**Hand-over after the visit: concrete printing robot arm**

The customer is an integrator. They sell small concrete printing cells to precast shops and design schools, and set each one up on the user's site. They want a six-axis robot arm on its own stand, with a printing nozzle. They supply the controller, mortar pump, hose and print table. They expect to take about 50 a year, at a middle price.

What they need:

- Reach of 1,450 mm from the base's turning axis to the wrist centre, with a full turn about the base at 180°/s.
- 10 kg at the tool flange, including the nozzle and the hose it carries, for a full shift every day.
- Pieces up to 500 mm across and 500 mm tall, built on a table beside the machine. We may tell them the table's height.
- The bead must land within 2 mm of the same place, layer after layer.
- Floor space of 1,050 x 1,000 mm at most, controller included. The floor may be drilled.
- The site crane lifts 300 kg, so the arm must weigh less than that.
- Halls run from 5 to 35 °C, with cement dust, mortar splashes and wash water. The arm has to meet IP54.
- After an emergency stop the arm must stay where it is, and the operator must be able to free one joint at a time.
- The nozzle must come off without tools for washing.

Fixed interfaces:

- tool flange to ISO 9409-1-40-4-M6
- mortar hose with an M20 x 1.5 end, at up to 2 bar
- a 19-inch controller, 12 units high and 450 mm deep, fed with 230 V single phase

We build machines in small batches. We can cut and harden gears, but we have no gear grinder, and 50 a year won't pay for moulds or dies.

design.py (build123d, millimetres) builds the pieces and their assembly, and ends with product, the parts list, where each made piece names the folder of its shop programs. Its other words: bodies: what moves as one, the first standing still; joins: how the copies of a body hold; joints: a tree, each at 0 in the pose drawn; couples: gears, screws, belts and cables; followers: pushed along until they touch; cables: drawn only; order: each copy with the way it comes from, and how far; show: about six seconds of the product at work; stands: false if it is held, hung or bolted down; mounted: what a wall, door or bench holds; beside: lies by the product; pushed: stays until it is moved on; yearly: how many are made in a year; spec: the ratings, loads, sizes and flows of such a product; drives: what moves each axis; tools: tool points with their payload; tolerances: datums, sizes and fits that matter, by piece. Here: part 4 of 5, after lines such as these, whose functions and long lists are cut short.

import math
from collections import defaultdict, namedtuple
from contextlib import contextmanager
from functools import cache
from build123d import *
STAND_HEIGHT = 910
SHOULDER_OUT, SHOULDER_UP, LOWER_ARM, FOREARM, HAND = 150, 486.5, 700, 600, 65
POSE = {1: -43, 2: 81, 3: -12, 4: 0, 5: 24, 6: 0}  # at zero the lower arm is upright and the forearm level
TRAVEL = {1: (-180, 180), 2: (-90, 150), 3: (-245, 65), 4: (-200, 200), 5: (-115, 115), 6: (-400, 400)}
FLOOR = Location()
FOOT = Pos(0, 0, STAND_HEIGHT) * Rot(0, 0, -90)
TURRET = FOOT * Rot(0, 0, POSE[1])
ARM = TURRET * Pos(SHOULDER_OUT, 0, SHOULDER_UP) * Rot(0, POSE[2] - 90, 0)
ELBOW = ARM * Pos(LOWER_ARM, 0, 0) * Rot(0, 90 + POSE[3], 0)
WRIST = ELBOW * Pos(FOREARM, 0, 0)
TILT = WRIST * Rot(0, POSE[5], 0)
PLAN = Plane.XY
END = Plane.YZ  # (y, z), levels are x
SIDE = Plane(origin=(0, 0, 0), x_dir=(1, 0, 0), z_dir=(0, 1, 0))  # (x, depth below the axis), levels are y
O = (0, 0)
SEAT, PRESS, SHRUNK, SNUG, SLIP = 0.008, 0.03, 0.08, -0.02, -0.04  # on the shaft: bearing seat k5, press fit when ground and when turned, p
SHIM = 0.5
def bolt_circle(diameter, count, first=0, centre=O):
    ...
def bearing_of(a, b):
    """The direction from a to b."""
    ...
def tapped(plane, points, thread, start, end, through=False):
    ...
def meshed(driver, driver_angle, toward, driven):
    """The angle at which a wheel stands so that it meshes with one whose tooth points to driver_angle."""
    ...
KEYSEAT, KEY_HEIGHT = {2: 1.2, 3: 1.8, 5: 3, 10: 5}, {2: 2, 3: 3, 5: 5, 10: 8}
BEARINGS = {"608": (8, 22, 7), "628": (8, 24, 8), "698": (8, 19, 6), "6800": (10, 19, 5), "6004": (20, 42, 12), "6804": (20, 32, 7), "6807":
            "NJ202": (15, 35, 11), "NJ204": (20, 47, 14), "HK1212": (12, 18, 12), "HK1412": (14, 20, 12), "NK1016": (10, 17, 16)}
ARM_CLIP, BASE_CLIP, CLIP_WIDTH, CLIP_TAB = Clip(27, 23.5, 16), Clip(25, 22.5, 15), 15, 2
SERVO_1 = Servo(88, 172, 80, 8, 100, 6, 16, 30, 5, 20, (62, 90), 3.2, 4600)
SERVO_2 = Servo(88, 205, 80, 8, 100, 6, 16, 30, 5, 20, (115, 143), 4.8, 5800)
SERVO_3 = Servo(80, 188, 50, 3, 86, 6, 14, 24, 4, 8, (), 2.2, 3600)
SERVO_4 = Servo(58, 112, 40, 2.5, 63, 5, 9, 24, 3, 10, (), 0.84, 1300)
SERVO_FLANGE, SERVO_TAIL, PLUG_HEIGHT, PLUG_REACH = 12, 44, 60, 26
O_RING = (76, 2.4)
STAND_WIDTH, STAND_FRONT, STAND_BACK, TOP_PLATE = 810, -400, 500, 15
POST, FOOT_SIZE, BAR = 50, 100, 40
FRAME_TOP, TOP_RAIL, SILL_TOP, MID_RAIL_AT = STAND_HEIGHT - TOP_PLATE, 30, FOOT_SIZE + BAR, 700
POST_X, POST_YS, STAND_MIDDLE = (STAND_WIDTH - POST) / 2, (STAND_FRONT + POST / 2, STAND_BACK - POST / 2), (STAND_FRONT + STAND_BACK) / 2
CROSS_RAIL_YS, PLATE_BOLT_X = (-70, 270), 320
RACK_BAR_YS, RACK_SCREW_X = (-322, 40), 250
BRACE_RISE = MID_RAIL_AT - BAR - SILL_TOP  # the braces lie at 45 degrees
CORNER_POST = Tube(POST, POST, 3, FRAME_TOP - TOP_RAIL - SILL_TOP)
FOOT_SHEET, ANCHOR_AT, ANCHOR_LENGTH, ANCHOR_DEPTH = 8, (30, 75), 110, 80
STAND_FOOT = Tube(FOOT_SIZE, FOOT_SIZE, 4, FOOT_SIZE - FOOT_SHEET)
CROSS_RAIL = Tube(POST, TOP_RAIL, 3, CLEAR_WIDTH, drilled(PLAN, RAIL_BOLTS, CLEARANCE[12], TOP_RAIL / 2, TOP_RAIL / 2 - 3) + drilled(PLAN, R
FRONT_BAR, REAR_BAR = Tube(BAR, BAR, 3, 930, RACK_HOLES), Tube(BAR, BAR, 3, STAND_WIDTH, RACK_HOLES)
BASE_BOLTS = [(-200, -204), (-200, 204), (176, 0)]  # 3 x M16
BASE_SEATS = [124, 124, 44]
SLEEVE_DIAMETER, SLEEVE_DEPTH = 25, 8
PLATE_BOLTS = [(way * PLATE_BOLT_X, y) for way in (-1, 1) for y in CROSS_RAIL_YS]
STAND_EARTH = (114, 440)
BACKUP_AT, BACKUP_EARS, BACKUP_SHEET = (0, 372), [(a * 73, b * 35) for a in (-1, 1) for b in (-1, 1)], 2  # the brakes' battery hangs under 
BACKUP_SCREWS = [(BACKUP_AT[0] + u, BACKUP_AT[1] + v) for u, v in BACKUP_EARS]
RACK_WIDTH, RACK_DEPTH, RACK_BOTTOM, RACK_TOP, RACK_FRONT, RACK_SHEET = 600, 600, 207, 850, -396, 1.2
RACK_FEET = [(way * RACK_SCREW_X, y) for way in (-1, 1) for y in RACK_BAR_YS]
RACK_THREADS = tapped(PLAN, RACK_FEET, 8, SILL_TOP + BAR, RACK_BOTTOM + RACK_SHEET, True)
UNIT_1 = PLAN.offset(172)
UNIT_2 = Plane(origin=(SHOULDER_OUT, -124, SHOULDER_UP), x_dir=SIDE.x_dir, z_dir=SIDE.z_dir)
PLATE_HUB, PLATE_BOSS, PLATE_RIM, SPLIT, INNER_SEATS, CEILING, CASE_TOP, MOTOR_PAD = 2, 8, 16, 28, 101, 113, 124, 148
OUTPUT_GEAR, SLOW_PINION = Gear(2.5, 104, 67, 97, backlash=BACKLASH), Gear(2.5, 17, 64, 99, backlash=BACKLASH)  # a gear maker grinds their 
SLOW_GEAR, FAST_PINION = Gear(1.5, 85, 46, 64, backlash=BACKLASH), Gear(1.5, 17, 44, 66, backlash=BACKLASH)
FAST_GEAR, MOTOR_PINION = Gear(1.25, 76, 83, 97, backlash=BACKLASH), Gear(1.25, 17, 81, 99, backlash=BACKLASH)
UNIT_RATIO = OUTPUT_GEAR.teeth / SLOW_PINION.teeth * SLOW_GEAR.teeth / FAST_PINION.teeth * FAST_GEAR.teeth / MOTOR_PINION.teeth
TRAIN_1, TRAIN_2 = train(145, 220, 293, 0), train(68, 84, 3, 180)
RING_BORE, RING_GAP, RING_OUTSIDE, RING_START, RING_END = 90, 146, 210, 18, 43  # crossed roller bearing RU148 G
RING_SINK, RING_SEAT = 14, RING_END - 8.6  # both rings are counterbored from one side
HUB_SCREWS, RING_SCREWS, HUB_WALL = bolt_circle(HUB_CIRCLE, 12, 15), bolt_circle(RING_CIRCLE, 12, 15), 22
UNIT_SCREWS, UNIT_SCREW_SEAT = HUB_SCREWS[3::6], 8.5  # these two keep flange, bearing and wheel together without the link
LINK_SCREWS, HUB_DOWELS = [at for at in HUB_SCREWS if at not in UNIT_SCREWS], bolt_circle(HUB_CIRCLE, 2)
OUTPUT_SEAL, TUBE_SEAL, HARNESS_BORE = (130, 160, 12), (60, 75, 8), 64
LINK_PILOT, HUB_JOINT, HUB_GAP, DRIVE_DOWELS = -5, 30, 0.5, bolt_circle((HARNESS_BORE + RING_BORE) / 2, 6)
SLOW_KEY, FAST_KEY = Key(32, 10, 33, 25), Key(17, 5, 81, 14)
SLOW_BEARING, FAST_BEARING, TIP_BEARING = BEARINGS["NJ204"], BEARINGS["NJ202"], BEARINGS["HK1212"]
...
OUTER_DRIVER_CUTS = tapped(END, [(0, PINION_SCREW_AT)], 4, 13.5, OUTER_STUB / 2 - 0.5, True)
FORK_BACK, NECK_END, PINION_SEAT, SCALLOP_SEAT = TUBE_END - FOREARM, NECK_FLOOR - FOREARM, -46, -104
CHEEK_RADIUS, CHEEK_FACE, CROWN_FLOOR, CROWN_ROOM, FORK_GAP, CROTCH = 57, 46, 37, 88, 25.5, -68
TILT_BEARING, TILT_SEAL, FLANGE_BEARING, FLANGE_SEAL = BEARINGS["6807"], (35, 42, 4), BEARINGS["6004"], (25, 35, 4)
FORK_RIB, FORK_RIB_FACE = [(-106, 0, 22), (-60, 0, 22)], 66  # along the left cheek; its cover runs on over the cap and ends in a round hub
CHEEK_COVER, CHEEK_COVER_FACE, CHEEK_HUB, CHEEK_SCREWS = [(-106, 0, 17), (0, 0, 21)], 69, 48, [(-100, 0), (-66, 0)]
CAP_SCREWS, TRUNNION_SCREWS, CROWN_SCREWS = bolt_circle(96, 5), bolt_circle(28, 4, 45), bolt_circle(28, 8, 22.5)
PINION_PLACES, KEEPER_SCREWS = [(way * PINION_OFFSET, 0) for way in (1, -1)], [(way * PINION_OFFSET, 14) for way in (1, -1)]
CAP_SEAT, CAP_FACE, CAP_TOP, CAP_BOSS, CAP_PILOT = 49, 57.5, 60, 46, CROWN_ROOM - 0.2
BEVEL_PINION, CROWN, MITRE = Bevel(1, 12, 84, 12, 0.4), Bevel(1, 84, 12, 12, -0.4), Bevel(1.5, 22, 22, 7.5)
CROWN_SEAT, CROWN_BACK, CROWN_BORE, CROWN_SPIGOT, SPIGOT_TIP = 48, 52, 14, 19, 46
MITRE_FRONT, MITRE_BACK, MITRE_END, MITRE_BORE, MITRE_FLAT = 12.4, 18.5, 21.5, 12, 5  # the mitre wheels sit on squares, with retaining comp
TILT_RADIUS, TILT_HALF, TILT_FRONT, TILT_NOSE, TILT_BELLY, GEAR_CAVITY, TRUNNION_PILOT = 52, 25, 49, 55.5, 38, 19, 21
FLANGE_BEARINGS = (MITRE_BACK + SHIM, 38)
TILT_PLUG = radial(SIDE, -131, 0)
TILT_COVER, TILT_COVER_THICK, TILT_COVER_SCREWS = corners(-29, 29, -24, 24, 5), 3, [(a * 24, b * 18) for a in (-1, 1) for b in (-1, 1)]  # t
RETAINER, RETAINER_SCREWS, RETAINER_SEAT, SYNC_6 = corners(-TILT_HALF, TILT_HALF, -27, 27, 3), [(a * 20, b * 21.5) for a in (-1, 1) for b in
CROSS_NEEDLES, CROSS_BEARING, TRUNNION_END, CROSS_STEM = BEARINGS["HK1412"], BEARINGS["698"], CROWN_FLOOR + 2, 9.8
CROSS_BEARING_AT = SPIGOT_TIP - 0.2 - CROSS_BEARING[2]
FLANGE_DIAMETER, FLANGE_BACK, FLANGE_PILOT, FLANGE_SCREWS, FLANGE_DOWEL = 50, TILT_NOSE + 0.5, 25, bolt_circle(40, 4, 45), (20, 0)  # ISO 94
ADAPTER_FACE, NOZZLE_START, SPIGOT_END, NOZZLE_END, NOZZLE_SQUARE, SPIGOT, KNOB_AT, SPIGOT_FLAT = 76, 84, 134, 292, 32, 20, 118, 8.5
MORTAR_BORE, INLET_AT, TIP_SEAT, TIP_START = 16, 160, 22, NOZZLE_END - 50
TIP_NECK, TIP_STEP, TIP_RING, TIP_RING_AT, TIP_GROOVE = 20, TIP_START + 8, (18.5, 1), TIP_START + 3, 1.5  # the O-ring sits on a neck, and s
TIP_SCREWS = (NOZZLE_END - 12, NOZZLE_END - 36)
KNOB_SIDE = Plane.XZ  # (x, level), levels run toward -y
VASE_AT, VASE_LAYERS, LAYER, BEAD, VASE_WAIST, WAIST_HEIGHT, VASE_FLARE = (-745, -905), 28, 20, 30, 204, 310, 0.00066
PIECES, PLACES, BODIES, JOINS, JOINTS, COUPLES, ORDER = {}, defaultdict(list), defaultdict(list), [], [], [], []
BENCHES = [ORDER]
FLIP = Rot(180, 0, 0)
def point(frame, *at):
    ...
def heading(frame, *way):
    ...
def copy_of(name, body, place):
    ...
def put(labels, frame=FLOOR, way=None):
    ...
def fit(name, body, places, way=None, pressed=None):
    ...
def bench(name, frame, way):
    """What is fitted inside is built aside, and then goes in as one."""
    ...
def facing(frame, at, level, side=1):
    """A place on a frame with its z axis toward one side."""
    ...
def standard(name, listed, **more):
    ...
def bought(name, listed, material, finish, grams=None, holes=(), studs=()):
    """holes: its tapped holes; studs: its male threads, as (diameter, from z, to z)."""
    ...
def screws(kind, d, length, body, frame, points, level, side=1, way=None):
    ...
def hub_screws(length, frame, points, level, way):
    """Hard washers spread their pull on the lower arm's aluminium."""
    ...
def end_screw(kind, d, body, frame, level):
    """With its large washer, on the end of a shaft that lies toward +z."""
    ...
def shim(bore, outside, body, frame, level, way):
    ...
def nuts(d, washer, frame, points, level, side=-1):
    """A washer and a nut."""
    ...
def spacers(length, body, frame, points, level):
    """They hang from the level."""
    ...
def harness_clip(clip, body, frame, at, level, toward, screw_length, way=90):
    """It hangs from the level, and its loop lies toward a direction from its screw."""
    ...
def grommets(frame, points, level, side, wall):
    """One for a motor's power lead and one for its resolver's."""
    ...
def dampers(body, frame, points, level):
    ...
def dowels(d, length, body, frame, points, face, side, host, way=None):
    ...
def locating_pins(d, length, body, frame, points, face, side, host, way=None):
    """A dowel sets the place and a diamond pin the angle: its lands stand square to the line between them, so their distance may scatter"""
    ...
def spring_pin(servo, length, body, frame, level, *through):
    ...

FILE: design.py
def set_screws(body, frame, threads, shaft, length=6):
    for thread in threads:
        screws("Set screw", thread.size, length, body, frame * thread.plane.location, [thread.at], shaft / 2 + length)


def bearing(number, outer_body, inner_body, frame, at, level, way, pressed=None):
    """Stands on its level; gives its inner ring."""
    bore, outside, width = BEARINGS[number]
    listed = f"BEARING {number}" if bore < 30 and number != "628" else f"ball bearing {number}-2RS, {bore} x {outside} x {width}"
    rings = [copy_of(standard(f"Bearing {number} {ring} ring", listed, finish="steel", material="bearing steel 100Cr6"), body, facing(frame, at, level)) for ring, body in (("outer", outer_body), ("inner", inner_body))]
    put(rings, frame, way)
    if pressed:
        press(rings[0], pressed)
    return rings[1]


def roller_ring(number, ring, body, place, way, seat):
    """The rings of a roller bearing come apart, so each is pressed home by itself."""
    listed = "cylindrical roller bearing {}, {} x {} x {}".format(number, *BEARINGS[number])
    fit(standard(f"Bearing {number} {ring} ring", listed, finish="steel", material="bearing steel 100Cr6"), body, place, way, seat)


def needle_bearing(number, body, frame, at, level, way, seat):
    listed = "needle bearing {}, {} x {} x {}".format(number, *BEARINGS[number])
    fit(standard(f"Bearing {number}", listed, finish="steel", material="bearing steel 100Cr6"), body, facing(frame, at, level), way, seat)


def lip_seal(sizes, body, frame, level, side, way, seat):
    """Its back lies on the level and its lip points to the side."""
    name = standard("Lip seal {}x{}x{}".format(*sizes), "shaft seal DIN 3760 A {} x {} x {} NBR".format(*sizes), material="rubber NBR", finish="black rubber")
    return fit(name, body, facing(frame, O, level, side), side * way, seat)


def parallel_key(key, body, place):
    name = standard(f"Key {key.width}x{key.length}", f"parallel key DIN 6885 A {key.width} x {KEY_HEIGHT[key.width]} x {key.length}", material="steel C45", finish="steel")
    return fit(name, body, place * Pos(key.shaft / 2 - KEYSEAT[key.width], 0, key.start), (10, 0, 0))


def motor(name, body, rotor, place, turn):
    put([copy_of(f"{name} stator", body, place), copy_of(f"{name} rotor", rotor, place * Rot(0, 0, turn))])
    hinge(rotor, body, place)
    return BODIES[rotor][-1]


def press(a, b):
    JOINS.append([a, b, "press"])


def hinge(body, on, place, name=None, **more):
    JOINTS.append({"name": name or body, "type": "hinge", "on": on, "moves": body, "at": point(place, 0, 0, 0), "axis": heading(place, 0, 0, 1), **more})


def axis(number, body, on, place):
    hinge(body, on, place, f"axis {number}", range=[end - POSE[number] for end in TRAVEL[number]])


def couple(follows, drive, ratio, follower, driver, **more):
    COUPLES.append({"follows": follows, "drive": drive, "ratio": ratio, "between": [follower, driver], **more})


# ---------------------------------------------------------------- the stand
def weld_stand():
    along_y, upright, sides = Rot(0, 0, 90), Rot(0, 90, 0), (-POST_X, POST_X)
    sill, rail, welded = FOOT_SIZE + BAR / 2, FRAME_TOP - TOP_RAIL / 2, []

    def tube(name, place, to, way=(0, 0, 120)):
        label = copy_of(name, "stand", place)
        put([label], FLOOR, way if welded else None)
        welded.append(label)
        JOINS.extend([label, other, "weld"] for other in to)
        return label

    front = tube("End sill", Pos(0, POST_YS[0], sill), [])
    side_sills = [tube("Side sill", Pos(x, STAND_MIDDLE, sill) * along_y, [front]) for x in sides]
    end_sills = [front, tube("End sill", Pos(0, POST_YS[1], sill), side_sills)]
    posts, anchors = {}, []
    for j, y in enumerate(POST_YS):
        for i, x in enumerate(sides):
            inset, outward = (FOOT_SIZE - POST) / 2, (math.copysign(120, x), 0, 0)
            under = Pos(x - math.copysign(inset, x), y - math.copysign(inset, y), 0)
            foot = tube("Stand foot", under * Pos(0, 0, FOOT_SHEET + STAND_FOOT.length / 2) * upright, [end_sills[j], side_sills[i]], outward)
            plate = under * Rot(0, 0, 180 * j) * (Location() if i == j else Pos(0, 0, FOOT_SHEET) * Rot(0, 180, 0))
            tube("Foot plate", plate, [foot], outward)
            anchors.append(point(plate, *ANCHOR_AT, 0)[:2])
            posts[i, j] = tube("Corner post", Pos(x, y, SILL_TOP + CORNER_POST.length / 2) * upright, [end_sills[j]])
    for name, y in zip(("Front bar", "Rear bar"), RACK_BAR_YS):
        tube(name, Pos(0, y, SILL_TOP + BAR / 2), side_sills)
    for i, x in enumerate(sides):
        corner = Pos(x, STAND_FRONT + POST, SILL_TOP) * Rot(-45, 0, 0)
        tube("Brace", corner * Pos(0, 0, BRACE_RISE / math.sqrt(2) - BAR / 2) * END.location, [posts[i, 0], side_sills[i]], (math.copysign(120, x), 0, 0))
        tube("Side stay", Pos(x, STAND_MIDDLE, MID_RAIL_AT) * along_y, [posts[i, 0], posts[i, 1]], (0, 0, 250))
    tube("Rear stay", Pos(0, POST_YS[1], MID_RAIL_AT), [posts[0, 1], posts[1, 1]], (0, 0, 250))
    end_rails = [tube("End rail", Pos(0, y, rail), [posts[0, j], posts[1, j]]) for j, y in enumerate(POST_YS)]
    side_rails = [tube("Side rail", Pos(x, STAND_MIDDLE, rail) * along_y, end_rails) for x in sides]
    for y in CROSS_RAIL_YS:
        tube("Cross rail", Pos(0, y, rail), side_rails)
    fit("Floor anchor", "stand", [Pos(*at) for at in anchors], ANCHOR_LENGTH)
    nuts(12, 2.5, FLOOR, anchors, FOOT_SHEET, 1)
    fit("Top plate", "stand", Pos(0, 0, FRAME_TOP), 50)
    screws("Hex bolt", 12, 35, "stand", FLOOR, PLATE_BOLTS, STAND_HEIGHT)
    nuts(12, 2.5, FLOOR, PLATE_BOLTS, FRAME_TOP - CROSS_RAIL.wall)
    screws("Button screw", 6, 12, "stand", FLOOR, [STAND_EARTH], STAND_HEIGHT)
    fit("Brake battery", "stand", facing(FLOOR, BACKUP_AT, FRAME_TOP, -1), 60)
    screws("Button screw", 4, 8, "stand", FLOOR, BACKUP_SCREWS, FRAME_TOP - BACKUP_SHEET, -1, 60)
    fit("Guide sleeve", "stand", [facing(FOOT, at, -SLEEVE_DEPTH) for at in BASE_BOLTS[:2]], 30)


def fit_rack():
    put([copy_of(name, "stand", FLOOR) for name in ("Rack", "Rack door", "Rack glass", "Glass gasket", "Rack latch")], FLOOR, (0, -RACK_DEPTH - 100, 0))
    screws("Cap screw", 8, 16, "stand", FLOOR, RACK_FEET, SILL_TOP + BAR - FRONT_BAR.wall, -1, 60)


# ---------------------------------------------------------------- axes 1 and 2
DECK_UNIT, SHOULDER_UNIT, LID_FRAME = TURRET * UNIT_1.location, TURRET * UNIT_2.location, TURRET * UNIT_2.location * Pos(0, 0, DUCT_TOP)
PANEL_FRAME = FOOT * END.location * Pos(0, 0, FOOT_BACK - PANEL_SHEET)


def fit_gear_unit(number, unit, gears, output, turn, plate, plate_screws, plate_dowels):
    """The output stands turned by an angle against the gear housing."""
    slow, fast, rotor, housing = f"slow shaft {number}", f"fast shaft {number}", f"rotor {number}", "Gear housing-1"
    slow_turn = meshed(OUTPUT_GEAR, turn, bearing_of(O, gears.slow), SLOW_PINION)
    fast_turn = meshed(SLOW_GEAR, slow_turn, bearing_of(gears.slow, gears.fast), FAST_PINION)
    motor_turn = meshed(FAST_GEAR, fast_turn, bearing_of(gears.fast, gears.motor), MOTOR_PINION)
    sizes, hub = {gears.slow: "NJ204", gears.fast: "NJ202"}, unit * Rot(0, 0, turn)
    for at, size in sizes.items():
        roller_ring(size, "outer", "turret", facing(unit, at, INNER_SEATS), -110, housing)
    fit("Centre tube", "turret", unit, -130, housing)
    wheel = fit("Output wheel", output, hub, -110)
    parts = {}
    for body, name, at, angle, key, side in ((fast, "Fast", gears.fast, fast_turn, FAST_KEY, 1), (slow, "Slow", gears.slow, slow_turn, SLOW_KEY, -1)):
        place = unit * Pos(*at) * Rot(0, 0, angle)
        with bench(body, unit, -110):
            shaft = fit(f"{name} shaft", body, place)
            parallel_key(key, body, place)
            parts[body] = shaft, fit(f"{name} wheel", body, place, side * 60, shaft)
            for level, end in ((INNER_SEATS, 1), (SPLIT, -1)):
                roller_ring(sizes[at], "inner", body, facing(unit, at, level, end), 20, shaft)
        hinge(body, "turret", place)
    locating_pins(8, 20, "turret", unit, plate_dowels, SPLIT, -1, housing)
    with bench(plate.lower(), unit, -60):
        cover = fit(plate, "turret", unit)
        lip_seal(OUTPUT_SEAL, "turret", unit, RING_START - OUTPUT_SEAL[2] - 1, 1, 40, cover)
        for at, size in sizes.items():
            roller_ring(size, "outer", "turret", facing(unit, at, SPLIT, -1), -30, cover)
        needle_bearing("HK1212", "turret", unit, gears.motor, SPLIT - TIP_BEARING[2], 30, cover)
        put([copy_of("Slewing outer ring", "turret", unit), copy_of("Slewing inner ring", output, hub)], unit, 40)
        screws("Cap screw", 8, 30, "turret", unit, RING_SCREWS, RING_SEAT, 1, 42)
    screws("Cap screw", 8, 25, "turret", unit, plate_screws, PLATE_SEAT, -1, 100)
    with bench(f"output flange {number}", unit, -50):
        flange = fit("Output flange", output, hub)
        lip_seal(TUBE_SEAL, output, unit, LINK_PILOT, 1, -20, flange)
        dowels(8, 20, output, hub, DRIVE_DOWELS, HUB_JOINT, 1, flange)
    screws("Cap screw", 8, 50, output, hub, UNIT_SCREWS, UNIT_SCREW_SEAT, -1, 65)
    locating_pins(10, 24, output, hub, HUB_DOWELS, 0, -1, flange)
    seat = unit * Pos(*gears.motor, MOTOR_PAD)
    with bench(f"motor {number}", unit, 150):
        shaft = motor(f"Motor {number}", "turret", rotor, seat * Rot(0, 0, gears.motor_turn), motor_turn - gears.motor_turn)
        place = unit * Pos(*gears.motor) * Rot(0, 0, motor_turn)
        fit("O-ring", "turret", seat * Pos(0, 0, -4.2), -40)
        pinion = fit("Drive pinion", rotor, place, -40, shaft)
        spring_pin(SERVO_1, PINION_HUB, rotor, place, MOTOR_PAD - SERVO_1.pin_level, pinion, shaft)
    screws("Cap screw", SERVO_1.thread, 25, "turret", seat, bolt_circle(SERVO_1.holes, 4, 45), SERVO_FLANGE)
    couple(slow, f"axis {number}", OUTPUT_GEAR.teeth / SLOW_PINION.teeth * (1 if output == "stand" else -1), parts[slow][0], wheel)
    couple(fast, slow, -SLOW_GEAR.teeth / FAST_PINION.teeth, parts[fast][0], parts[slow][1])
    couple(rotor, fast, -FAST_GEAR.teeth / MOTOR_PINION.teeth, pinion, parts[fast][1])

def fit_turret():
    housing = fit("Gear housing", "turret", TURRET)
    axis(1, "turret", "stand", DECK_UNIT)
    axis(2, "lower arm", "turret", SHOULDER_UNIT)
    fit_gear_unit(1, DECK_UNIT, TRAIN_1, "stand", -POSE[1], "Deck plate", DECK_SCREWS, DECK_DOWELS)
    fit_gear_unit(2, SHOULDER_UNIT, TRAIN_2, "lower arm", POSE[2] - 90, "Shoulder plate", CASE_SCREWS, CASE_DOWELS)
    for plane in PAD_PLANES:
        fit("Shoulder pad", "turret", SHOULDER_UNIT * plane.location * FLIP, (-60, 0, 0))
        screws("Button screw", 5, 12, "turret", SHOULDER_UNIT * plane.location, PAD_SCREWS, -PAD_PLATE, -1, 30)
    fit("Oil plug", "turret", facing(DECK_UNIT, DECK_DRAIN, DRAIN_SEAT, -1), 30)
    fit("Filler plug", "turret", facing(DECK_UNIT, DECK_FILLER, CASE_TOP), 20)
    fit("Oil plug", "turret", facing(TURRET * OIL_PLUG.location, O, OIL_PLUG_FACE), 20)
    fit("Oil plug", "turret", [facing(SHOULDER_UNIT, at, PLATE_SEAT, -1) for at in SHOULDER_PLUGS], 30)
    grommets(TURRET * END.location, REAR_GROMMETS, -76.5, -1, housing)
    with bench("duct lid", LID_FRAME, 100):
        lid = fit("Duct lid", "turret", LID_FRAME)
        spacers(DUCT_CLIP_POST, "turret", LID_FRAME, [DUCT_CLIP_AT], 0)
        spacers(GUIDE_POST_LENGTH, "turret", LID_FRAME, GUIDE_POSTS, 0)
        screws("Button screw", 6, 12, "turret", LID_FRAME, GUIDE_POSTS + [DUCT_CLIP_AT], LID)
        harness_clip(ARM_CLIP, "turret", LID_FRAME, DUCT_CLIP_AT, -DUCT_CLIP_POST, bearing_of(O, RISER_TOP) + 90, 10)
        fit("Harness guide", "turret", facing(LID_FRAME, O, -GUIDE_POST_LENGTH - GUIDE_SHEET), -20)
        screws("Button screw", 6, 12, "turret", LID_FRAME, GUIDE_POSTS, -GUIDE_POST_LENGTH - GUIDE_SHEET, -1)
        grommets(LID_FRAME, LID_GROMMETS, LID, 1, lid)
        fit("Access cap", "turret", facing(LID_FRAME, ACCESS_AT, LID), 15, lid)
    screws("Button screw", 5, 12, "turret", LID_FRAME, DUCT_SCREWS, LID)


def fit_base():
    with bench("base", FOOT, -60):
        base = fit("Base", "stand", FOOT)
        pivot = FOOT * Pos(STOP_RADIUS, 0, STOP_PIVOT)
        fit("Stop pin", "stop pin", pivot, 90)
        fit(standard("Dowel 10x40", "ISO2338 10x40"), "stand", pivot * END.location * Pos(0, 0, -20), 50, base)
        hinge("stop pin", "stand", pivot * END.location, range=[-STOP_SWING, STOP_SWING], holds_by="load")  # the lug on the deck plate swings it over, and it is left leaning to either side
        spacers(BASE_CLIP_POST, "stand", FOOT, [BASE_CLIP_AT], TUNNEL_CEILING)
        screws("Button screw", 6, 25, "stand", FOOT, [BASE_CLIP_AT], TUNNEL_TOP)
        harness_clip(BASE_CLIP, "stand", FOOT, BASE_CLIP_AT, TUNNEL_CEILING - BASE_CLIP_POST, -90, 10)
        with bench("connector panel", PANEL_FRAME, -60):
            fit("Connector panel", "stand", PANEL_FRAME)
            fit("Power socket", "stand", facing(PANEL_FRAME, POWER_AT, 0, -1), 40)
            screws("Button screw", 4, 8, "stand", PANEL_FRAME, POWER_SCREWS, -4, -1)
            for name, thread, places in (("Signal socket", ROUND_SOCKET, [SIGNAL_AT, USER_AT]), ("Air coupling", AIR_SOCKET, [AIR_AT]), ("Brake release button", AIR_SOCKET, RELEASE_BUTTONS)):
                fit(name, "stand", [facing(PANEL_FRAME, at, 0, -1) for at in places], 25)
                fit(f"Panel nut M{thread}", "stand", [facing(PANEL_FRAME, at, PANEL_SHEET) for at in places], 20)
            JOINS.append([fit("Release label", "stand", facing(PANEL_FRAME, RELEASE_LABEL_AT, 0, -1), 20), "Connector panel-1", "glue"])
            screws("Button screw", 6, 12, "stand", PANEL_FRAME, [EARTH_AT], 0, -1)
            nuts(6, 1.6, PANEL_FRAME, [EARTH_AT], PANEL_SHEET, 1)
            fit("Battery", "stand", facing(PANEL_FRAME, BATTERY_AT, PANEL_SHEET), 20)
            screws("Button screw", 4, 6, "stand", PANEL_FRAME, BATTERY_SCREWS, PANEL_SHEET + 2)
            fit("Board post", "stand", [facing(PANEL_FRAME, at, PANEL_SHEET) for at in BOARD_POSTS], 10)
            fit("Measurement board", "stand", facing(PANEL_FRAME, BOARD_AT, PANEL_SHEET + BOARD_LIFT), 20)
            screws("Button screw", 3, 6, "stand", PANEL_FRAME, BOARD_POSTS, PANEL_SHEET + BOARD_LIFT + BOARD_THICK)
        screws("Button screw", 5, 12, "stand", PANEL_FRAME, PANEL_SCREWS, 0, -1)
    screws("Cap screw", 8, 80, "stand", FOOT, LINK_SCREWS, NECK_TOP - HUB_WALL, -1, 230)


# ---------------------------------------------------------------- the elbow and the forearm
ELBOW_SIDE, ELBOW_END, WRIST_SIDE, WRIST_END = ELBOW * SIDE.location, ELBOW * END.location, WRIST * SIDE.location, WRIST * END.location
ARM_SIDE, TILT_SIDE, FLANGE = ARM * SIDE.location, TILT * SIDE.location, TILT * END.location * Rot(0, 0, 180)
CROWN_RATIO, CROSS_TURN = CROWN.teeth / BEVEL_PINION.teeth, round(180 / MITRE.teeth, 1)
PINION_TURNS = [CROWN_RATIO * crown + way * 180 / BEVEL_PINION.teeth for crown, way in ((-POSE[5], 1), (POSE[5] - CROSS_TURN, -1))]


def fit_elbow_drive():
    housing, body = fit("Elbow housing", "upper arm", ELBOW), "upper arm"
    axis(3, body, "lower arm", ELBOW_SIDE * Pos(0, 0, REDUCER_SEAT))
    idler_turn = meshed(ELBOW_GEAR, 0, IDLER_ANGLE, ELBOW_IDLER)
    motor_turn = meshed(ELBOW_IDLER, idler_turn, bearing_of(IDLER_AT, MOTOR_3_AT), ELBOW_PINION)
    with bench("harness sleeve", ELBOW_SIDE, -50):
        sleeve = fit("Harness sleeve", body, ELBOW_SIDE, pressed=housing)
        fit("Harness bush", body, ELBOW_SIDE, 30, sleeve)
    tie = copy_of("Harness tie", body, facing(ELBOW_SIDE, O, TONGUE_ROOT + 1))
    BENCHES[-1].append({"put": [tie], "in_place": "tied"})
    JOINS.append([tie, sleeve, "tie"])
    with bench("motor 3", ELBOW_SIDE, 190):
        shaft = motor("Motor 3", body, "rotor 3", facing(ELBOW_SIDE, MOTOR_3_AT, MOTOR_3_SEAT), motor_turn)
        place = ELBOW_SIDE * Pos(*MOTOR_3_AT) * Rot(0, 0, motor_turn)
        pinion = fit("Elbow pinion", "rotor 3", place, -30)
        spring_pin(SERVO_3, ELBOW_HUB, "rotor 3", place, MOTOR_3_SEAT - SERVO_3.pin_level, pinion, shaft)
    screws("Cap screw", SERVO_3.thread, 20, body, ELBOW_SIDE, MOTOR_3_SCREWS, MOTOR_3_SEAT + SERVO_FLANGE, 1, 200)
    with bench("idler", ELBOW_SIDE, -30):
        idler = fit("Idler wheel", "idler", ELBOW_SIDE * Pos(*IDLER_AT) * Rot(0, 0, idler_turn))
        for level, way in ((HOUSE_RIGHT, 20), (GEAR_ROOM - SMALL_BEARING[2], -20)):
            press(bearing("6800", body, "idler", ELBOW_SIDE, IDLER_AT, level, way), idler)
    locating_pins(6, 16, body, ELBOW_SIDE, ELBOW_DOWELS, HOUSE_RIGHT, -1, housing)
    with bench("elbow case", ELBOW_SIDE, -90):
        case = fit("Elbow case", body, ELBOW)
        for plane, outside, inside in ELBOW_PORTS:
            screws("Set screw", 8, 8, body, ELBOW * plane.location, [O], outside - 1)  # a plug, set with thread sealant
    screws("Cap screw", 6, 50, body, ELBOW_SIDE, BARREL_SCREWS, BARREL_SCREW_SEAT, -1, 80)
    screws("Cap screw", 6, 30, body, ELBOW_SIDE, MOTOR_END_SCREWS, MOTOR_END_SEAT, -1)
    with bench("reducer", ELBOW_SIDE, -90):
        put([copy_of("Reducer case", body, ELBOW_SIDE), copy_of("Reducer output", "lower arm", ARM_SIDE * Pos(*HEAD)), copy_of("Reducer input", "reducer input", ELBOW_SIDE)])
        wheel = fit("Input wheel", "reducer input", ELBOW_SIDE, 20)
        screws("Button screw", 4, 12, "reducer input", ELBOW_SIDE, INPUT_SCREWS, ELBOW_GEAR.end)
    screws("Cap screw", 6, 25, body, ELBOW_SIDE, REDUCER_SCREWS, REDUCER_SEAT - 12, -1)
    lip_seal(SLEEVE_SEAL, "lower arm", ELBOW_SIDE, HEAD_FACE - 5, 1, -20, "Reducer output-1")
    dampers(body, ELBOW_SIDE, [ELBOW_DAMPER], ELBOW_DAMPER_SEAT)
    hinge("reducer input", body, ELBOW_SIDE * Pos(0, 0, REDUCER_SEAT))
    hinge("idler", body, facing(ELBOW_SIDE, IDLER_AT, GEAR_ROOM))
    couple("reducer input", "axis 3", REDUCER_RATIO, "Reducer input-1", "Reducer output-1", unit=True)
    couple("idler", "reducer input", -ELBOW_GEAR.teeth / ELBOW_IDLER.teeth, idler, wheel)
    couple("rotor 3", "idler", -ELBOW_IDLER.teeth / ELBOW_PINION.teeth, pinion, idler)


def fit_forearm():
    body = "upper arm"
    axis(4, "forearm", body, ELBOW_END * Pos(0, 0, NOSE_FACE))
    lay_turn = meshed(TUBE_GEAR, 0, bearing_of(O, LAYSHAFT_AT), LAY_PINION)
    motor_turn = meshed(LAY_GEAR, lay_turn, bearing_of(LAYSHAFT_AT, MOTOR_4_AT), ROLL_PINION)
    locating_pins(6, 16, body, ELBOW_END, GEAR_PLATE_DOWELS, GEAR_PLATE_SEAT, 1, "Elbow housing-1", 65)
    with bench("gear plate", ELBOW_END, 190):
        plate = fit("Gear plate", body, ELBOW)
        lip_seal(SHAFT_SEAL, body, ELBOW_END, GEAR_PLATE_FACE - SHAFT_SEAL[2], 1, 15, plate)
        with bench("motor 4", ELBOW_END, -40):
            shaft = motor("Wrist motor", body, "rotor 4", facing(ELBOW_END, MOTOR_4_AT, GEAR_PLATE_SEAT, -1) * Rot(0, 0, -MOTOR_4_TURN), MOTOR_4_TURN - motor_turn)
            place = ELBOW_END * Pos(*MOTOR_4_AT) * Rot(0, 0, motor_turn)
            pinion = fit("Roll pinion", "rotor 4", place, 25)
            spring_pin(SERVO_4, 12, "rotor 4", place, GEAR_PLATE_SEAT + SERVO_4.pin_level, pinion, shaft)
        screws("Cap screw", SERVO_4.thread, 20, body, ELBOW_END, MOTOR_4_SCREWS, GEAR_PLATE_SEAT - SERVO_FLANGE, -1, SERVO_4.length + 20)
    screws("Cap screw", 5, 20, body, ELBOW_END, GEAR_PLATE_SCREWS, GEAR_PLATE_FACE, 1, 65)
    place = ELBOW_END * Pos(*LAYSHAFT_AT) * Rot(0, 0, lay_turn)
    locating_pins(6, 16, body, ELBOW_END, COLLAR_DOWELS, NOSE_FACE, 1, "Elbow housing-1")
    with bench("collar", ELBOW_END, 60):
        collar = fit("Collar", body, ELBOW)
        ring = bearing("6913", body, "forearm", ELBOW_END, O, FRONT_BEARING, 35, collar)
        lip_seal(COLLAR_SEAL, body, ELBOW_END, COLLAR_END - 1, -1, 20, collar)
        with bench("forearm tube", ELBOW_END, 150):
            tube = fit("Forearm tube", "forearm", ELBOW_END, pressed=ring)
            fit("Seal ring", "forearm", ELBOW_END, -150, tube)
        press(bearing("6912", body, "forearm", ELBOW_END, O, NOSE_FACE, -30, collar), tube)
        shim(60, 75, "forearm", ELBOW_END, NOSE_FACE - SHIM, -15)
        wheel = fit("Tube wheel", "forearm", ELBOW_END, -20)
        screws("Cap screw", 5, 20, "forearm", ELBOW_END, TUBE_SCREWS, TUBE_START - 9, -1, 30)
        # The layshaft comes into mesh from the side, with its front bearing between the tube's wheel and the collar, and then slides into its seat.
        with bench("layshaft", ELBOW_END, [(0, 0, -LAY_BEARING[2] - 0.5), (*LAYSHAFT_AT, 0)]):
            layshaft = fit("Layshaft", "layshaft", place)
            parallel_key(LAY_KEY, "layshaft", place)
            lay_wheel = fit("Lay wheel", "layshaft", place, -30, layshaft)
            for number, level, way in (("608", LAY_REAR_AT, -15), ("628", NOSE_FACE, 15)):
                press(bearing(number, body, "layshaft", ELBOW_END, LAYSHAFT_AT, level, way), layshaft)
    screws("Cap screw", 8, 30, body, ELBOW_END, COLLAR_SCREWS, COLLAR_SEAT, 1, 40)
    hinge("layshaft", body, place * Pos(0, 0, GEAR_PLATE_FACE))
    couple("layshaft", "axis 4", -TUBE_GEAR.teeth / LAY_PINION.teeth, layshaft, wheel)
    couple("rotor 4", "layshaft", LAY_GEAR.teeth / ROLL_PINION.teeth, pinion, lay_wheel)


def fit_wrist_drives():
    body, small = "upper arm", {}
    turns = [meshed(TILT_GEAR, -turn, bearing_of(at, O), OUTER_PINION) % (360 / OUTER_PINION.teeth) for at, turn in zip(PINION_PLACES, PINION_TURNS)]
    hub = ELBOW_END * Rot(0, 0, sum(turns) / 2)  # the two pinions' teeth stand in line, so that the wrist slides on
    JOINS.append([fit("Shaft guard", body, ELBOW_END, -290), "Elbow housing-1", "glue"])
    with bench("outer shaft", ELBOW_END, 640):
        outer = fit("Outer shaft", "outer shaft", hub)
        with bench("shaft carrier", ELBOW_END, 40):
            carrier = fit("Shaft carrier", "forearm", hub, pressed="Forearm tube-1")
            lip_seal(SHAFT_SEAL, "forearm", ELBOW_END, CARRIER_BEARING - 1 - SHAFT_SEAL[2], 1, -15, carrier)
            press(bearing("6804", "forearm", "outer shaft", ELBOW_END, O, CARRIER_BEARING, 20), outer)
            fit("Bearing keeper", "forearm", facing(hub, O, CARRIER_FACE), 15)
            screws("Button screw", 4, 10, "forearm", hub, CARRIER_SCREWS, CARRIER_FACE + KEEPER_SHEET, 1, 20)
        with bench("outer pinion", ELBOW_END, 25):
            fit("Outer pinion", "outer shaft", hub, pressed=outer)
            set_screws("outer shaft", hub, OUTER_DRIVER_CUTS, OUTER_STUB, 4)
    press(bearing("6804", body, "outer shaft", ELBOW_END, O, REAR_BEARING, -50), outer)
    parallel_key(OUTER_KEY, "outer shaft", hub)
    large = {5: fit("Outer pulley", "outer shaft", hub, -45, outer)}
    with bench("inner shaft", ELBOW_END, 660):
        inner = fit("Inner shaft", "inner shaft", hub)
        press(bearing("6800", "outer shaft", "inner shaft", ELBOW_END, O, OUTER_PINION.end - SMALL_BEARING[2], 25), inner)
        parallel_key(INNER_KEY, "inner shaft", hub)
        fit("Inner pinion", "inner shaft", hub, 20, inner)
    press(bearing("6800", "outer shaft", "inner shaft", ELBOW_END, O, PULLEY_5, -35), inner)
    parallel_key(PULLEY_KEY, "inner shaft", hub)
    large[6] = fit("Inner pulley", "inner shaft", hub, -45)
    end_screw("Cap screw", 4, "inner shaft", hub, PULLEY_6)
    for number, at in WRIST_MOTORS.items():
        rotor, seat, place = f"rotor {number}", MOTOR_SEATS[number], facing(ELBOW_END, at, 0)
        with bench(f"motor {number}", ELBOW_END, -190):
            shaft = motor("Wrist motor", body, rotor, facing(ELBOW_END, at, seat), 0)
            small[number] = fit(f"Motor pulley {number}", rotor, place, -30, shaft)
            spring_pin(SERVO_4, 20, rotor, place, seat - SERVO_4.pin_level, small[number], shaft)
            fit(f"Motor plate {number}", body, ELBOW, (-35, 0, 0))
            screws("Cap screw", SERVO_4.thread, 20, body, ELBOW_END, MOTOR_SCREWS[number], seat + SERVO_FLANGE, 1, SERVO_4.length + 20)
        fit(standard("Washer M5", "ISO7089 M5"), body, [facing(ELBOW_END, spot, seat - MOTOR_PLATE, -1) for spot in PLATE_SCREWS[number]], 50)
        screws("Cap screw", 5, 20, body, ELBOW_END, PLATE_SCREWS[number], seat - MOTOR_PLATE - PLATE_WASHER, -1, 65)
    for number, shaft in ((5, "outer shaft"), (6, "inner shaft")):
        belt = copy_of(BELTS[number].name, body, ELBOW_END * Pos(0, 0, BELTS[number].level) * Rot(0, 0, BELTS[number].angle))
        BENCHES[-1].append({"put": [belt], "in_place": "wound"})  # it is endless, and is slipped over the large pulley while its motor is slid in
        hinge(shaft, "forearm", ELBOW_END * Pos(0, 0, CARRIER_BEARING))
        COUPLES.append({"follows": f"rotor {number}", "drive": shaft, "between": [small[number], large[number]], "belt": belt})


# ---------------------------------------------------------------- the wrist and the nozzle
def trunnion(name, frame, cheek, fork):
    """Its bearing is pressed on at the bench, by the inner ring. A sleeve on the outer ring then presses the set into the fork, so that neither push crosses the balls."""
    journal = fit(name, "hand", frame)
    shim(35, 39, "hand", frame, CROWN_FLOOR, -20)
    press(journal, bearing("6807", "forearm", "hand", cheek, O, CROWN_FLOOR - TILT_BEARING[2], -20, fork))
    return journal


def fit_wrist():
    right, left = TILT_SIDE * FLIP, TILT_SIDE
    cross = right * Rot(0, 0, CROSS_TURN)
    fork, pinions = fit("Wrist fork", "forearm", WRIST), {}
    axis(5, "hand", "forearm", WRIST_SIDE)
    axis(6, "flange", "hand", FLANGE * Pos(0, 0, TILT_NOSE))
    trains = (("tilt pinion", "Tilt wheel", "outer shaft", "Outer pinion-1"), ("turn pinion", "Turn wheel", "inner shaft", "Inner pinion-1"))
    for (body, wheel, shaft, driver), at, turn, keeper in zip(trains, PINION_PLACES, PINION_TURNS, KEEPER_SCREWS):
        place = facing(WRIST_END, at, 0, -1) * Rot(0, 0, turn)
        with bench(body, WRIST_END, -115):
            pinions[body] = fit("Bevel pinion", body, place)
            needle_bearing("NK1016", "forearm", WRIST_END, at, PINION_SEAT - HEAD_BEARING[2], -90, fork)
        press(bearing("608", "forearm", body, WRIST_END, at, NECK_END, -35), pinions[body])
        parallel_key(BEVEL_KEY, body, place)
        screws("Button screw", 4, 8, "forearm", WRIST_END, [keeper], NECK_END, -1, 36)
        gear = fit(wheel, body, ELBOW_END * Pos(*at) * Rot(0, 0, -turn), -30, pinions[body])
        hinge(body, "forearm", facing(WRIST_END, at, PINION_SEAT))
        couple(shaft, body, -TILT_GEAR.teeth / OUTER_PINION.teeth, driver, gear)
    with bench("tilt body", WRIST_END, 120):
        fit("Tilt body", "hand", TILT)
        cross_mitre = fit("Mitre wheel", "cross shaft", cross, [(0, 0, -4), tuple((Rot(0, 0, -CROSS_TURN) * Pos(0, -70, 0)).position)])
        screws("Set screw", 8, 8, "hand", TILT * TILT_PLUG.location, [O], TILT_RADIUS - 1)  # closes the grease hole
    for frame in (WRIST_SIDE * FLIP, WRIST_SIDE):
        lip_seal(TILT_SEAL, "forearm", frame, CROWN_FLOOR - TILT_BEARING[2] - TILT_SEAL[2], 1, 35, fork)
    with bench("right trunnion", right, 40):
        needle_bearing("HK1412", "hand", right, O, TRUNNION_END - CROSS_NEEDLES[2], 20, trunnion("Right trunnion", right, WRIST_SIDE * FLIP, fork))
    screws("Cap screw", 4, 20, "hand", right, TRUNNION_SCREWS, TRUNNION_END, 1, 35)
    with bench("left trunnion", left, 40):
        trunnion("Left trunnion", left, WRIST_SIDE, fork)
    shaft = fit("Cross shaft", "cross shaft", cross, 110)
    fit("Cross spacer", "cross shaft", cross, -75)
    shim(8, 14, "cross shaft", cross, -CROSS_BEARING_AT, -20)
    press(bearing("698", "hand", "cross shaft", left, O, CROSS_BEARING_AT, 20), shaft)
    end_screw("Cap screw", 4, "cross shaft", cross, -CROSS_BEARING_AT - CROSS_BEARING[2])
    crowns = []
    for body, frame, points, length in (("cross shaft", cross, CROWN_SCREWS[::2], 8), ("hand", left, CROWN_SCREWS, 35)):
        fit("Crown shim", body, facing(frame, O, CROWN_SEAT - SHIM), 15)
        crowns.append(fit("Crown wheel", body, frame * Pos(0, 0, PINION_OFFSET), 25))
        screws("Cap screw", 4, length, body, frame, points, CROWN_BACK)
    couple("turn pinion", "cross shaft", -CROWN_RATIO, pinions["turn pinion"], crowns[0])
    couple("tilt pinion", "axis 5", CROWN_RATIO, pinions["tilt pinion"], crowns[1])
    for frame in (WRIST_SIDE * FLIP, WRIST_SIDE):
        fit("Wrist cap", "forearm", frame, 20)
        screws("Cap screw", 3, 10, "forearm", frame, CAP_SCREWS, CAP_SEAT, 1, 22)
    fit("Cheek cover", "forearm", WRIST_SIDE, 20)
    screws("Button screw", 3, 6, "forearm", WRIST_SIDE, CHEEK_SCREWS, FORK_RIB_FACE + 1.5)
    with bench("tool flange", FLANGE, 60):
        flange = fit("Tool flange", "flange", FLANGE)
        dowels(6, 16, "flange", FLANGE, [FLANGE_DOWEL], HAND, 1, flange)
        with bench("flange retainer", FLANGE, -55):
            lip_seal(FLANGE_SEAL, "hand", FLANGE, TILT_NOSE, -1, 15, fit("Flange retainer", "hand", TILT))
        shim(30, 42, "hand", FLANGE, FLANGE_BEARINGS[1] + FLANGE_BEARING[2], -45)
        press(bearing("6004", "hand", "flange", FLANGE, O, FLANGE_BEARINGS[1], -45), flange)
        fit("Flange spacer", "flange", FLANGE, -35)
        shim(30, 42, "hand", FLANGE, FLANGE_BEARINGS[1] - SHIM, -35)
        fit("Bearing sleeve", "hand", FLANGE, -35)
        press(bearing("6004", "hand", "flange", FLANGE, O, FLANGE_BEARINGS[0], -25), flange)
        shim(20, 28, "flange", FLANGE, MITRE_BACK, -15)
        mitre = fit("Mitre wheel", "flange", FLANGE, -15)
        end_screw("Button screw", 5, "flange", FLANGE, MITRE_FRONT)
    screws("Button screw", 4, 12, "hand", TILT * END.location, RETAINER_SCREWS, RETAINER_SEAT, 1, 30)
    fit("Tilt cover", "hand", facing(TILT, O, -TILT_BELLY, -1), 30)
    screws("Button screw", 4, 10, "hand", TILT, TILT_COVER_SCREWS, -TILT_BELLY - TILT_COVER_THICK, -1, 30)
    hinge("cross shaft", "hand", TILT_SIDE * Pos(0, 0, -TILT_HALF))
    couple("cross shaft", "axis 6", 1, cross_mitre, mitre)


def service_cover(body, place):
    fit("Service cover", body, place, 20)
    screws("Button screw", 4, 12, body, place, SERVICE_SCREWS, 4)

def close_elbow():
    body = "upper arm"
    fit("Rear cover", body, facing(ELBOW_END, O, HOUSE_BACK), -20)
    screws("Button screw", 4, 10, body, ELBOW_END, REAR_SCREWS, HOUSE_BACK - REAR_FLANGE, -1)
    fit("Hatch cover", body, facing(ELBOW, O, HATCH_FACE - HATCH_SHEET), -20)
    screws("Button screw", 4, 10, body, ELBOW, HATCH_SCREWS, HATCH_FACE - HATCH_SHEET, -1)
    fit("Motor hood", body, facing(ELBOW_SIDE, O, HOUSE_LEFT), 60)
    screws("Button screw", 4, 12, body, ELBOW_SIDE, HOOD_SCREWS, HOUSE_LEFT + HOOD_EAR)
    service_cover(body, facing(ELBOW_SIDE, SERVICE_AT, HOUSE_LEFT))
    for at, seat in WING_SCREWS:
        screws("Button screw", 5, 8, body, ELBOW_END, [at], seat, 1, 30)
    fit("Signal socket", body, [facing(ELBOW_SIDE, at, HOUSE_LEFT) for at in USER_SOCKETS], 25)
    fit("Air coupling", body, facing(ELBOW_SIDE, AIR_COUPLING, HOUSE_LEFT), 25)


def fit_arms():
    with bench("lower arm", ARM, (0, -60, 0)):
        dowels(8, 20, "lower arm", ARM_SIDE * Pos(*HEAD), [OUTPUT_DOWEL], HEAD_FACE, 1, fit("Lower arm", "lower arm", ARM))
    hub_screws(80, ARM_SIDE, LINK_SCREWS, ROOT_FACE - HUB_WALL, 150)
    harness_clip(ARM_CLIP, "lower arm", ARM_SIDE, ARM_CLIP_AT, ARM_CLIP_SEAT, -90, 12, [(0, 0, 1), (0, 6, 0), (0, 0, 90)])
    service_cover("lower arm", facing(ARM_SIDE, HAND_HOLE_AT, ARM_COVER_FACE, -1))
    with bench("upper arm", ELBOW_SIDE, 60):
        fit_elbow_drive()
        fit_forearm()
        fit_wrist_drives()
        locating_pins(6, 16, "forearm", ELBOW_END, WRIST_DOWELS, TUBE_END, 1, "Forearm tube-1")
        with bench("wrist", WRIST_END, 50):
            fit_wrist()
        for z in (-1, 1):
            screws("Cap screw", 6, 40, "forearm", WRIST_END, [at for at in WRIST_SCREWS if at[1] * z > 0], SCALLOP_SEAT, 1, [(0, 0, 40.5), (0, 45 * z, 0)])
        close_elbow()
    hub_screws(30, ARM_SIDE * Pos(*HEAD), OUTPUT_SCREWS, HEAD_FACE - HEAD_WALL, 105)
    for name, at, dome in (("Root dome", O, ROOT_DOME), ("Head dome", HEAD, HEAD_DOME)):
        place = facing(ARM_SIDE, at, ARM_COVER_FACE, -1)
        fit(name, "lower arm", place, 20)
        screws("Button screw", 4, 12, "lower arm", place, bolt_circle(dome.screws, 4, 45), DOME_SEAT, 1, 30)


def fit_nozzle():
    side = FLANGE * KNOB_SIDE.location
    fit("Tool adapter", "flange", FLANGE, 20)
    screws("Cap screw", 6, 18, "flange", FLANGE, FLANGE_SCREWS, ADAPTER_FACE)
    with bench("nozzle", FLANGE, 60):
        fit("Nozzle body", "flange", FLANGE)
        with bench("nozzle tip", FLANGE, 60):
            fit("Nozzle tip", "flange", FLANGE)
            fit("Tip O-ring", "flange", facing(FLANGE, O, TIP_RING_AT), -10)
        screws("Set screw", 5, 5, "flange", side, [(0, level) for level in TIP_SCREWS], (TIP_SEAT + SLIP) / 2 + 5)
    fit("Star knob", "flange", facing(side, (0, KNOB_AT), -SPIGOT_FLAT - 12, -1), 20)


weld_stand()
with bench("gearbox", FOOT, 200):
    fit_turret()
    fit_base()
screws("Cap screw", 16, 160, "stand", FOOT, BASE_BOLTS[:2], BASE_SEATS[0])
screws("Cap screw", 16, 80, "stand", FOOT, BASE_BOLTS[2:], BASE_SEATS[2], 1, [(0, 0, 144), (170, 100, 0)])
nuts(16, 3, FOOT, BASE_BOLTS, -TOP_PLATE)
fit_arms()
fit_nozzle()
fit_rack()
fit("Printed vase", "stand", Pos(*VASE_AT), (0, -700, 0))


# ================================================================ list of pieces
WHITE, BLACK, RACK_GREY = "#dfe2e6 paint", "#17181b paint", "#c3c7cf paint"


def made(material, finish, *names):
    PIECES.update({name: {"folder": name.lower().replace(" ", "_"), "material": material, "finish": finish} for name in names})


made("mild steel S235", BLACK, "End sill", "Side sill", "Stand foot", "Foot plate", "Corner post", "Front bar", "Rear bar", "Brace", "Side stay", "Rear stay", "End rail", "Side rail", "Cross rail")
made("mild steel S235", "#b9bec6 paint", "Top plate")
made("mild steel S235", WHITE, "Duct lid", "Connector panel")
made("mild steel S235", "zinc steel", "Harness guide")
made("cast iron", WHITE, "Base", "Gear housing", "Deck plate", "Shoulder plate")
made("aluminium A356", WHITE, "Lower arm", "Elbow housing", "Elbow case", "Collar", "Wrist fork")  # heat-treated to T6 at the foundry, with no step of its own
made("aluminium 6061-T6", WHITE, "Forearm tube", "Service cover", "Wrist cap", "Tilt body", "Tilt cover", "Flange retainer", "Access cap", "Hatch cover")
made("aluminium 6061-T6", "aluminium", "Gear plate", "Motor plate 5", "Motor plate 6", "Shaft carrier", "Shaft guard")
made("case-hardening steel 16MnCr5", "steel", "Output wheel", "Slow shaft", "Slow wheel", "Fast shaft", "Fast wheel", "Drive pinion", "Input wheel", "Idler wheel", "Elbow pinion",
     "Tube wheel", "Layshaft", "Lay wheel", "Roll pinion", "Outer pinion", "Inner pinion", "Tilt wheel", "Turn wheel", "Cross shaft")
made("steel C45", "steel", "Output flange", "Centre tube", "Guide sleeve", "Harness sleeve", "Inner shaft", "Left trunnion", "Right trunnion", "Cross spacer", "Tool flange", "Bearing sleeve", "Flange spacer")
made("hardened shaft steel", "steel", "Outer shaft")
made("steel DC01", "steel", "Crown shim", "Bearing keeper")
made("stainless steel 420", "stainless steel", "Seal ring")
made("alloy steel 42CrMo4", WHITE, "Stop pin")
made("stainless steel 304", "stainless steel", "Tool adapter", "Nozzle body", "Nozzle tip")
made("PA12", "#dfe2e6 plastic", "Root dome", "Head dome", "Motor hood", "Rear cover", "Cheek cover")
made("FR4", "green plastic", "Measurement board")

for name, servo in (("Motor 1", SERVO_1), ("Motor 2", SERVO_2), ("Motor 3", SERVO_3), ("Wrist motor", SERVO_4)):
    listed = f"AC servomotor 230 V, {servo.torque} N m, 4500 rpm, with resolver and 24 V holding brake"
    bought(f"{name} stator", listed, "aluminium A380", WHITE if servo.plugs else "black paint", 0.75 * servo.grams)
    bought(f"{name} rotor", listed, "steel C45", "steel", 0.25 * servo.grams)
for name, grams, holes in (("Reducer case", 1500, []), ("Reducer output", 1400, REDUCER_OUTPUT_THREADS), ("Reducer input", 300, REDUCER_INPUT_THREADS)):
    bought(name, f"hollow-shaft cycloidal reducer {REDUCER_RATIO}:1, 250 N m, with output bearing and seals", "bearing steel 100Cr6", "steel", grams, holes)
for name, grams in (("Slewing outer ring", 2900), ("Slewing inner ring", 2000)):
    bought(name, "crossed roller bearing RU148 G, 90 x 210 x 25", "bearing steel 100Cr6", "steel", grams)
for number, wheel in MOTOR_PULLEYS.items():
    bought(f"Motor pulley {number}", f"steel timing pulley HTD 3M, {wheel.teeth} teeth, finish-bored and cross-drilled", "steel C45", "steel")
for name, wheel in (("Outer pulley", OUTER_PULLEY), ("Inner pulley", INNER_PULLEY)):
    bought(name, f"timing pulley HTD 3M, {wheel.teeth} teeth, finish-bored, {wheel.profile.outside[-1][1] - wheel.profile.outside[0][1]} long", "aluminium 6061-T6", "aluminium")
for belt in BELTS.values():
    bought(belt.name, f"timing belt HTD {belt.length}-3M-9", "rubber CR", "black rubber")
for name, bevel in (("Bevel pinion", BEVEL_PINION), ("Crown wheel", CROWN), ("Mitre wheel", MITRE)):
    bought(name, f"hardened bevel gear, module {bevel.module}, {bevel.teeth} teeth", "case-hardening steel 16MnCr5", "steel")  # cut to this drawing by a gear maker, not from stock
standard("O-ring", "ORING {}x{}".format(*O_RING))
standard("Tip O-ring", "ORING {}x{}".format(*TIP_RING))
bought("Damper", f"rubber buffer {DAMPER} x {DAMPER_LENGTH} with flanged steel bush, foot {DAMPER_FOOT} x {DAMPER_FOOT_THICK}", "rubber NR", "black rubber")
bought("Shoulder pad", f"polyurethane buffer {PAD_LENGTH} x {PAD_WIDTH} x {PAD_THICK}, 90 Shore A, on a steel plate", "TPU", "black rubber")
bought("Harness bush", f"split rubber cable bush {SLEEVE_BORE} x {BUSH_LENGTH}", "rubber EPDM", "black rubber")
bought("Harness tie", f"stainless cable tie {TIE_WIDTH} x 200", "stainless steel 304", "stainless steel")
bought("Floor anchor", f"wedge anchor M12 x {ANCHOR_LENGTH}, set {ANCHOR_DEPTH} deep", "bolt steel 23MnB4", "zinc steel", studs=[(12, ANCHOR_LENGTH - ANCHOR_DEPTH, 0)])
bought("Oil plug", "screw plug M16 x 1.5 with captive NBR seal", "mild steel S235", "blackened steel", studs=[(16, 0, -11)])
bought("Filler plug", "taper plug DIN 906 M16 x 1.5", "mild steel S235", "zinc steel", studs=[(16, 0, -10)])
bought("Board post", "hexagon spacer M3 x 8, male and female", "brass C360", "brass", holes=tapped(PLAN, [O], 3, BOARD_LIFT, 2.5), studs=[(3, 0, -PANEL_SHEET)])
bought("Battery", "lithium battery pack 3.6 V 2.6 Ah, with protection, lead and plug", "ABS", "blue plastic", 40)
bought("Power socket", "panel socket Han 10 B, 42 poles and earth, 250 V 10 A, keyed", "aluminium A380", "grey paint", 210)
bought("Signal socket", "round panel socket M20 x 1.5, 12 poles, keyed", "zinc", "#8d9096 paint", 35, studs=[(ROUND_SOCKET, 0, -SOCKET_DEPTH)])
bought("Air coupling", "bulkhead air coupling M12, 8 bar, for 6 mm tube", "brass C360", "chrome", 18, studs=[(AIR_SOCKET, 0, -SOCKET_DEPTH)])
bought("Brake release button", "shrouded push button M12, 24 V 2 A", "PA6", "black plastic", 10, studs=[(AIR_SOCKET, 0, -SOCKET_DEPTH)])
bought("Release label", "self-adhesive aluminium label 96 x 50, printed: Axis 2 or 3 - two people hold the arm up first, or it comes down", "aluminium 6061-T6", "#f2c200 paint")
bought("Brake battery", "battery-backed supply 24 V 5 A, 1.2 Ah, in a sealed IP65 case", "ABS", "black plastic", 900)
for thread in (ROUND_SOCKET, AIR_SOCKET):
    bought(f"Panel nut M{thread}", f"panel nut M{thread}", "brass C360", "chrome", holes=tapped(PLAN, [O], thread, 0, 4))
bought("Star knob", "star knob 48 with stud M6 x 12", "PA6-GF30", "black plastic", 30, studs=[(6, 0, -12)])
for name, material, finish, grams, holes in (("Rack", "steel DC01", RACK_GREY, 19000, RACK_THREADS), ("Rack door", "steel DC01", RACK_GREY, 2000, []), ("Rack glass", "glass", "clear", 2900, []),
                                             ("Glass gasket", "rubber EPDM", "#1f2f86 rubber", 90, []), ("Rack latch", "PA6", "black plastic", 80, [])):
    bought(name, "closed 19 inch rack cabinet IP54, 12 U, 600 x 600, with glass door and cable glands", material, finish, grams, holes)
PIECES["Printed vase"] = {"bought": "printed concrete vase", "material": "concrete", "finish": "#b4b0b0 paint", "grams": 48000, "prop": True}  # the robot prints it, and nobody buys it

# ================================================================ drives
ELBOW_RATIO = REDUCER_RATIO * ELBOW_GEAR.teeth / ELBOW_PINION.teeth
ROLL_RATIO = TUBE_GEAR.teeth / LAY_PINION.teeth * LAY_GEAR.teeth / ROLL_PINION.teeth
WRIST_RATIOS = {axis: belt.large / belt.small * TILT_GEAR.teeth / OUTER_PINION.teeth * CROWN_RATIO for axis, belt in BELTS.items()}
OVERLOAD, PAYLOAD, MORTAR_BAR = 3, 10, 2
TORQUE_LIMITS = {5: (24, 38), 6: (8.5, 14)}


def drive(number, name, copy, servo, ratio, efficiency, speed, turns_with=None):
    given = math.floor(servo.torque * ratio * efficiency)
    rated, peak = TORQUE_LIMITS.get(number, (given, OVERLOAD * given))
    return {"joint": f"axis {number}", "by": [f"{name} stator-{copy}", f"{name} rotor-{copy}"], "rated": rated, "peak": peak, "speed": speed, "brake": True, **({"with": f"axis {turns_with}"} if turns_with else {})}


DRIVES = [drive(1, "Motor 1", 1, SERVO_1, UNIT_RATIO, 0.92, 180), drive(2, "Motor 2", 1, SERVO_2, UNIT_RATIO, 0.92, 180), drive(3, "Motor 3", 1, SERVO_3, ELBOW_RATIO, 0.8, 185),
          drive(4, "Wrist motor", 1, SERVO_4, ROLL_RATIO, 0.92, 385), drive(5, "Wrist motor", 2, SERVO_4, WRIST_RATIOS[5], 0.88, 400, 4), drive(6, "Wrist motor", 3, SERVO_4, WRIST_RATIOS[6], 0.85, 460, 5)]  # motor 6 turns with axis 4 too, 3530 rpm with all three at full speed


# ================================================================ harness
# Supply: the controller (230 V mains, 325 V DC link, 16 A; a cabinet of its own) holds the mains fuses, the six drivers with their current limits,
#   the stop circuit and the fused 24 V 5 A brake supply, with an output for each brake. Its stop buttons drop the motor contactors and those outputs, and the brakes close by their springs.
# Power socket: U, V, W, earth and two brake wires for each motor, and 24 V for the release buttons. Motors 1 and 2 take 4 and 6 A, and 12 and 18 A for a second at the peak,
#   through two 10 A contacts a phase and a 7 mm cable (1 mm2). Motors 3 to 6 take 8.5 A or less at the peak through a 6 mm cable (0.75 mm2).
#   Each brake takes 0.3 to 0.6 A. Each shrouded button, while it is pressed, feeds the brake of its own axis only.
#   The buttons' 24 V comes through the battery under the top plate, which the controller keeps charged. Its leads, like the controller's own, are not drawn.
# Signal socket 1: 24 V 0.3 A and the serial link to the measurement board, which excites and reads the six resolvers through 5 mm screened cables.
#   With the 24 V off, the 3.6 V battery feeds its processor and exciters, which go on counting turns.
# Signal socket 2 and the air coupling: 24 V 2 A, tool signals and 8 bar for the user's sockets on the elbow.
# Earth: from the power socket to the stud on the connector panel, and from there to the stand. The rack is earthed with the controller, and each motor by its own core.
# The cables are thin-walled ETFE robot cable for 360 degrees a metre each way, clamped untwisted at the middle of each axis's travel: in the base, in the duct, in the lower arm
#   and on the elbow's sleeve. The free lengths of 630, 550 and 600 take 285, 220 and 260 degrees a metre. Their wrapping and the cable lugs are not drawn
# In the base all 15 cables lie packed in one rubber-lined clip, which they fill to 76 %, so that no twist or pull reaches the panel.
# The leads of motors 5 and 6 lie in loops, 235 to 255 long from the sleeve: they are plugged in behind the housing, before the motor slides in.
BEND, TRUNK_BEND, CABLES = 3.5, 34, []  # a single cable's bend in diameters; the trunk's along its middle
BASE_RUN, GATHER = TUNNEL_CEILING - BASE_CLIP_POST - BASE_CLIP.height, 150
CLIPPED_STRANDS = [(4, 2.1), (9.9, 0.9), (8.5, -4.4), (3.2, -3.2), (3.8, -8.7), (-1.5, -4.9), (-4.5, 0.3), (-1.6, -9.8), (-1.5, 4.8), (-7.1, 6), (-2.8, 9.6)]
CLIPPED_LEADS = [(3.1, 8.5), (8.3, 5.6), (-7.3, -5.4), (-10, 0)]  # of motors 1 and 2
POWER, SIGNAL, AIR, OUTSIDE, EARTH = "orange rubber", "green rubber", "blue plastic", "#cfd2d6 plastic", "yellow plastic"


def spots(body, frame, *points):
    return [(body, (frame * Pos(*p)).position) for p in points]


def bent(corners, radius, offset=Vector()):
    """A run along corners (body, point), with its bends rounded; a strand of a bundle keeps its offset from that line."""
    ways = [(b[1] - a[1]).normalized() for a, b in zip(corners, corners[1:])]
    run = [(corners[0][0], corners[0][1] + offset, ways[0])]
    for (body, corner), before, after in zip(corners[1:], ways, ways[1:]):
        angle = before.get_angle(after)
        leg = radius * math.tan(math.radians(angle / 2))
        run.append((body, corner - before * leg + offset, before))
        if angle > 0.5:
            offset = offset.rotate(Axis((0, 0, 0), before.cross(after)), angle)
            run.append((body, corner + after * leg + offset, after))
    return run + [(corners[-1][0], corners[-1][1] + offset, ways[-1])]


def lead(start, corners, d):
    """Goes on from the end of a run: corners[0] is how far it first stays straight."""
    body, at, way = start[-1]
    return start + bent([(body, at), (body, at + way * corners[0]), *corners[1:]], BEND * d)[1:]


def backward(run):
    return [(body, at, -way) for body, at, way in run[::-1]]


def cable(d, finish, run):
    run = [a for a, b in zip(run, run[1:]) if (a[1] - b[1]).length > 2] + run[-1:]
    CABLES.append({"d": d, "finish": finish, "through": [[body, [round(c, 2) for c in at], [round(c, 4) for c in way]] for body, at, way in run]})


def on_panel(at, depth, *before):
    return spots("stand", PANEL_FRAME, *before, (*at, depth))


def board_plug(at):
    return (BOARD_AT[0] + at[0], BOARD_AT[1] + at[1]), PANEL_SHEET + BOARD_LIFT + BOARD_THICK + 7


def clipped(run, place):
    """Draws a cable in to its place in the base's clip."""
    body, _, way = run[-1]
    return run + [(body, (FOOT * Pos(BASE_CLIP_AT[0] + side * CLIP_WIDTH, place[0], BASE_RUN + place[1])).position, way) for side in (1, -1)]


def to_panel(run, at, depth):
    body, last, way = run[-1]
    return run + [(body, on_panel(at, depth)[0][1], way)]


def power_pin(k):
    return (POWER_AT[0] - 8 + 16 * (k % 2), POWER_AT[1] - 24 + 16 * (k // 2)), POWER_DEPTH
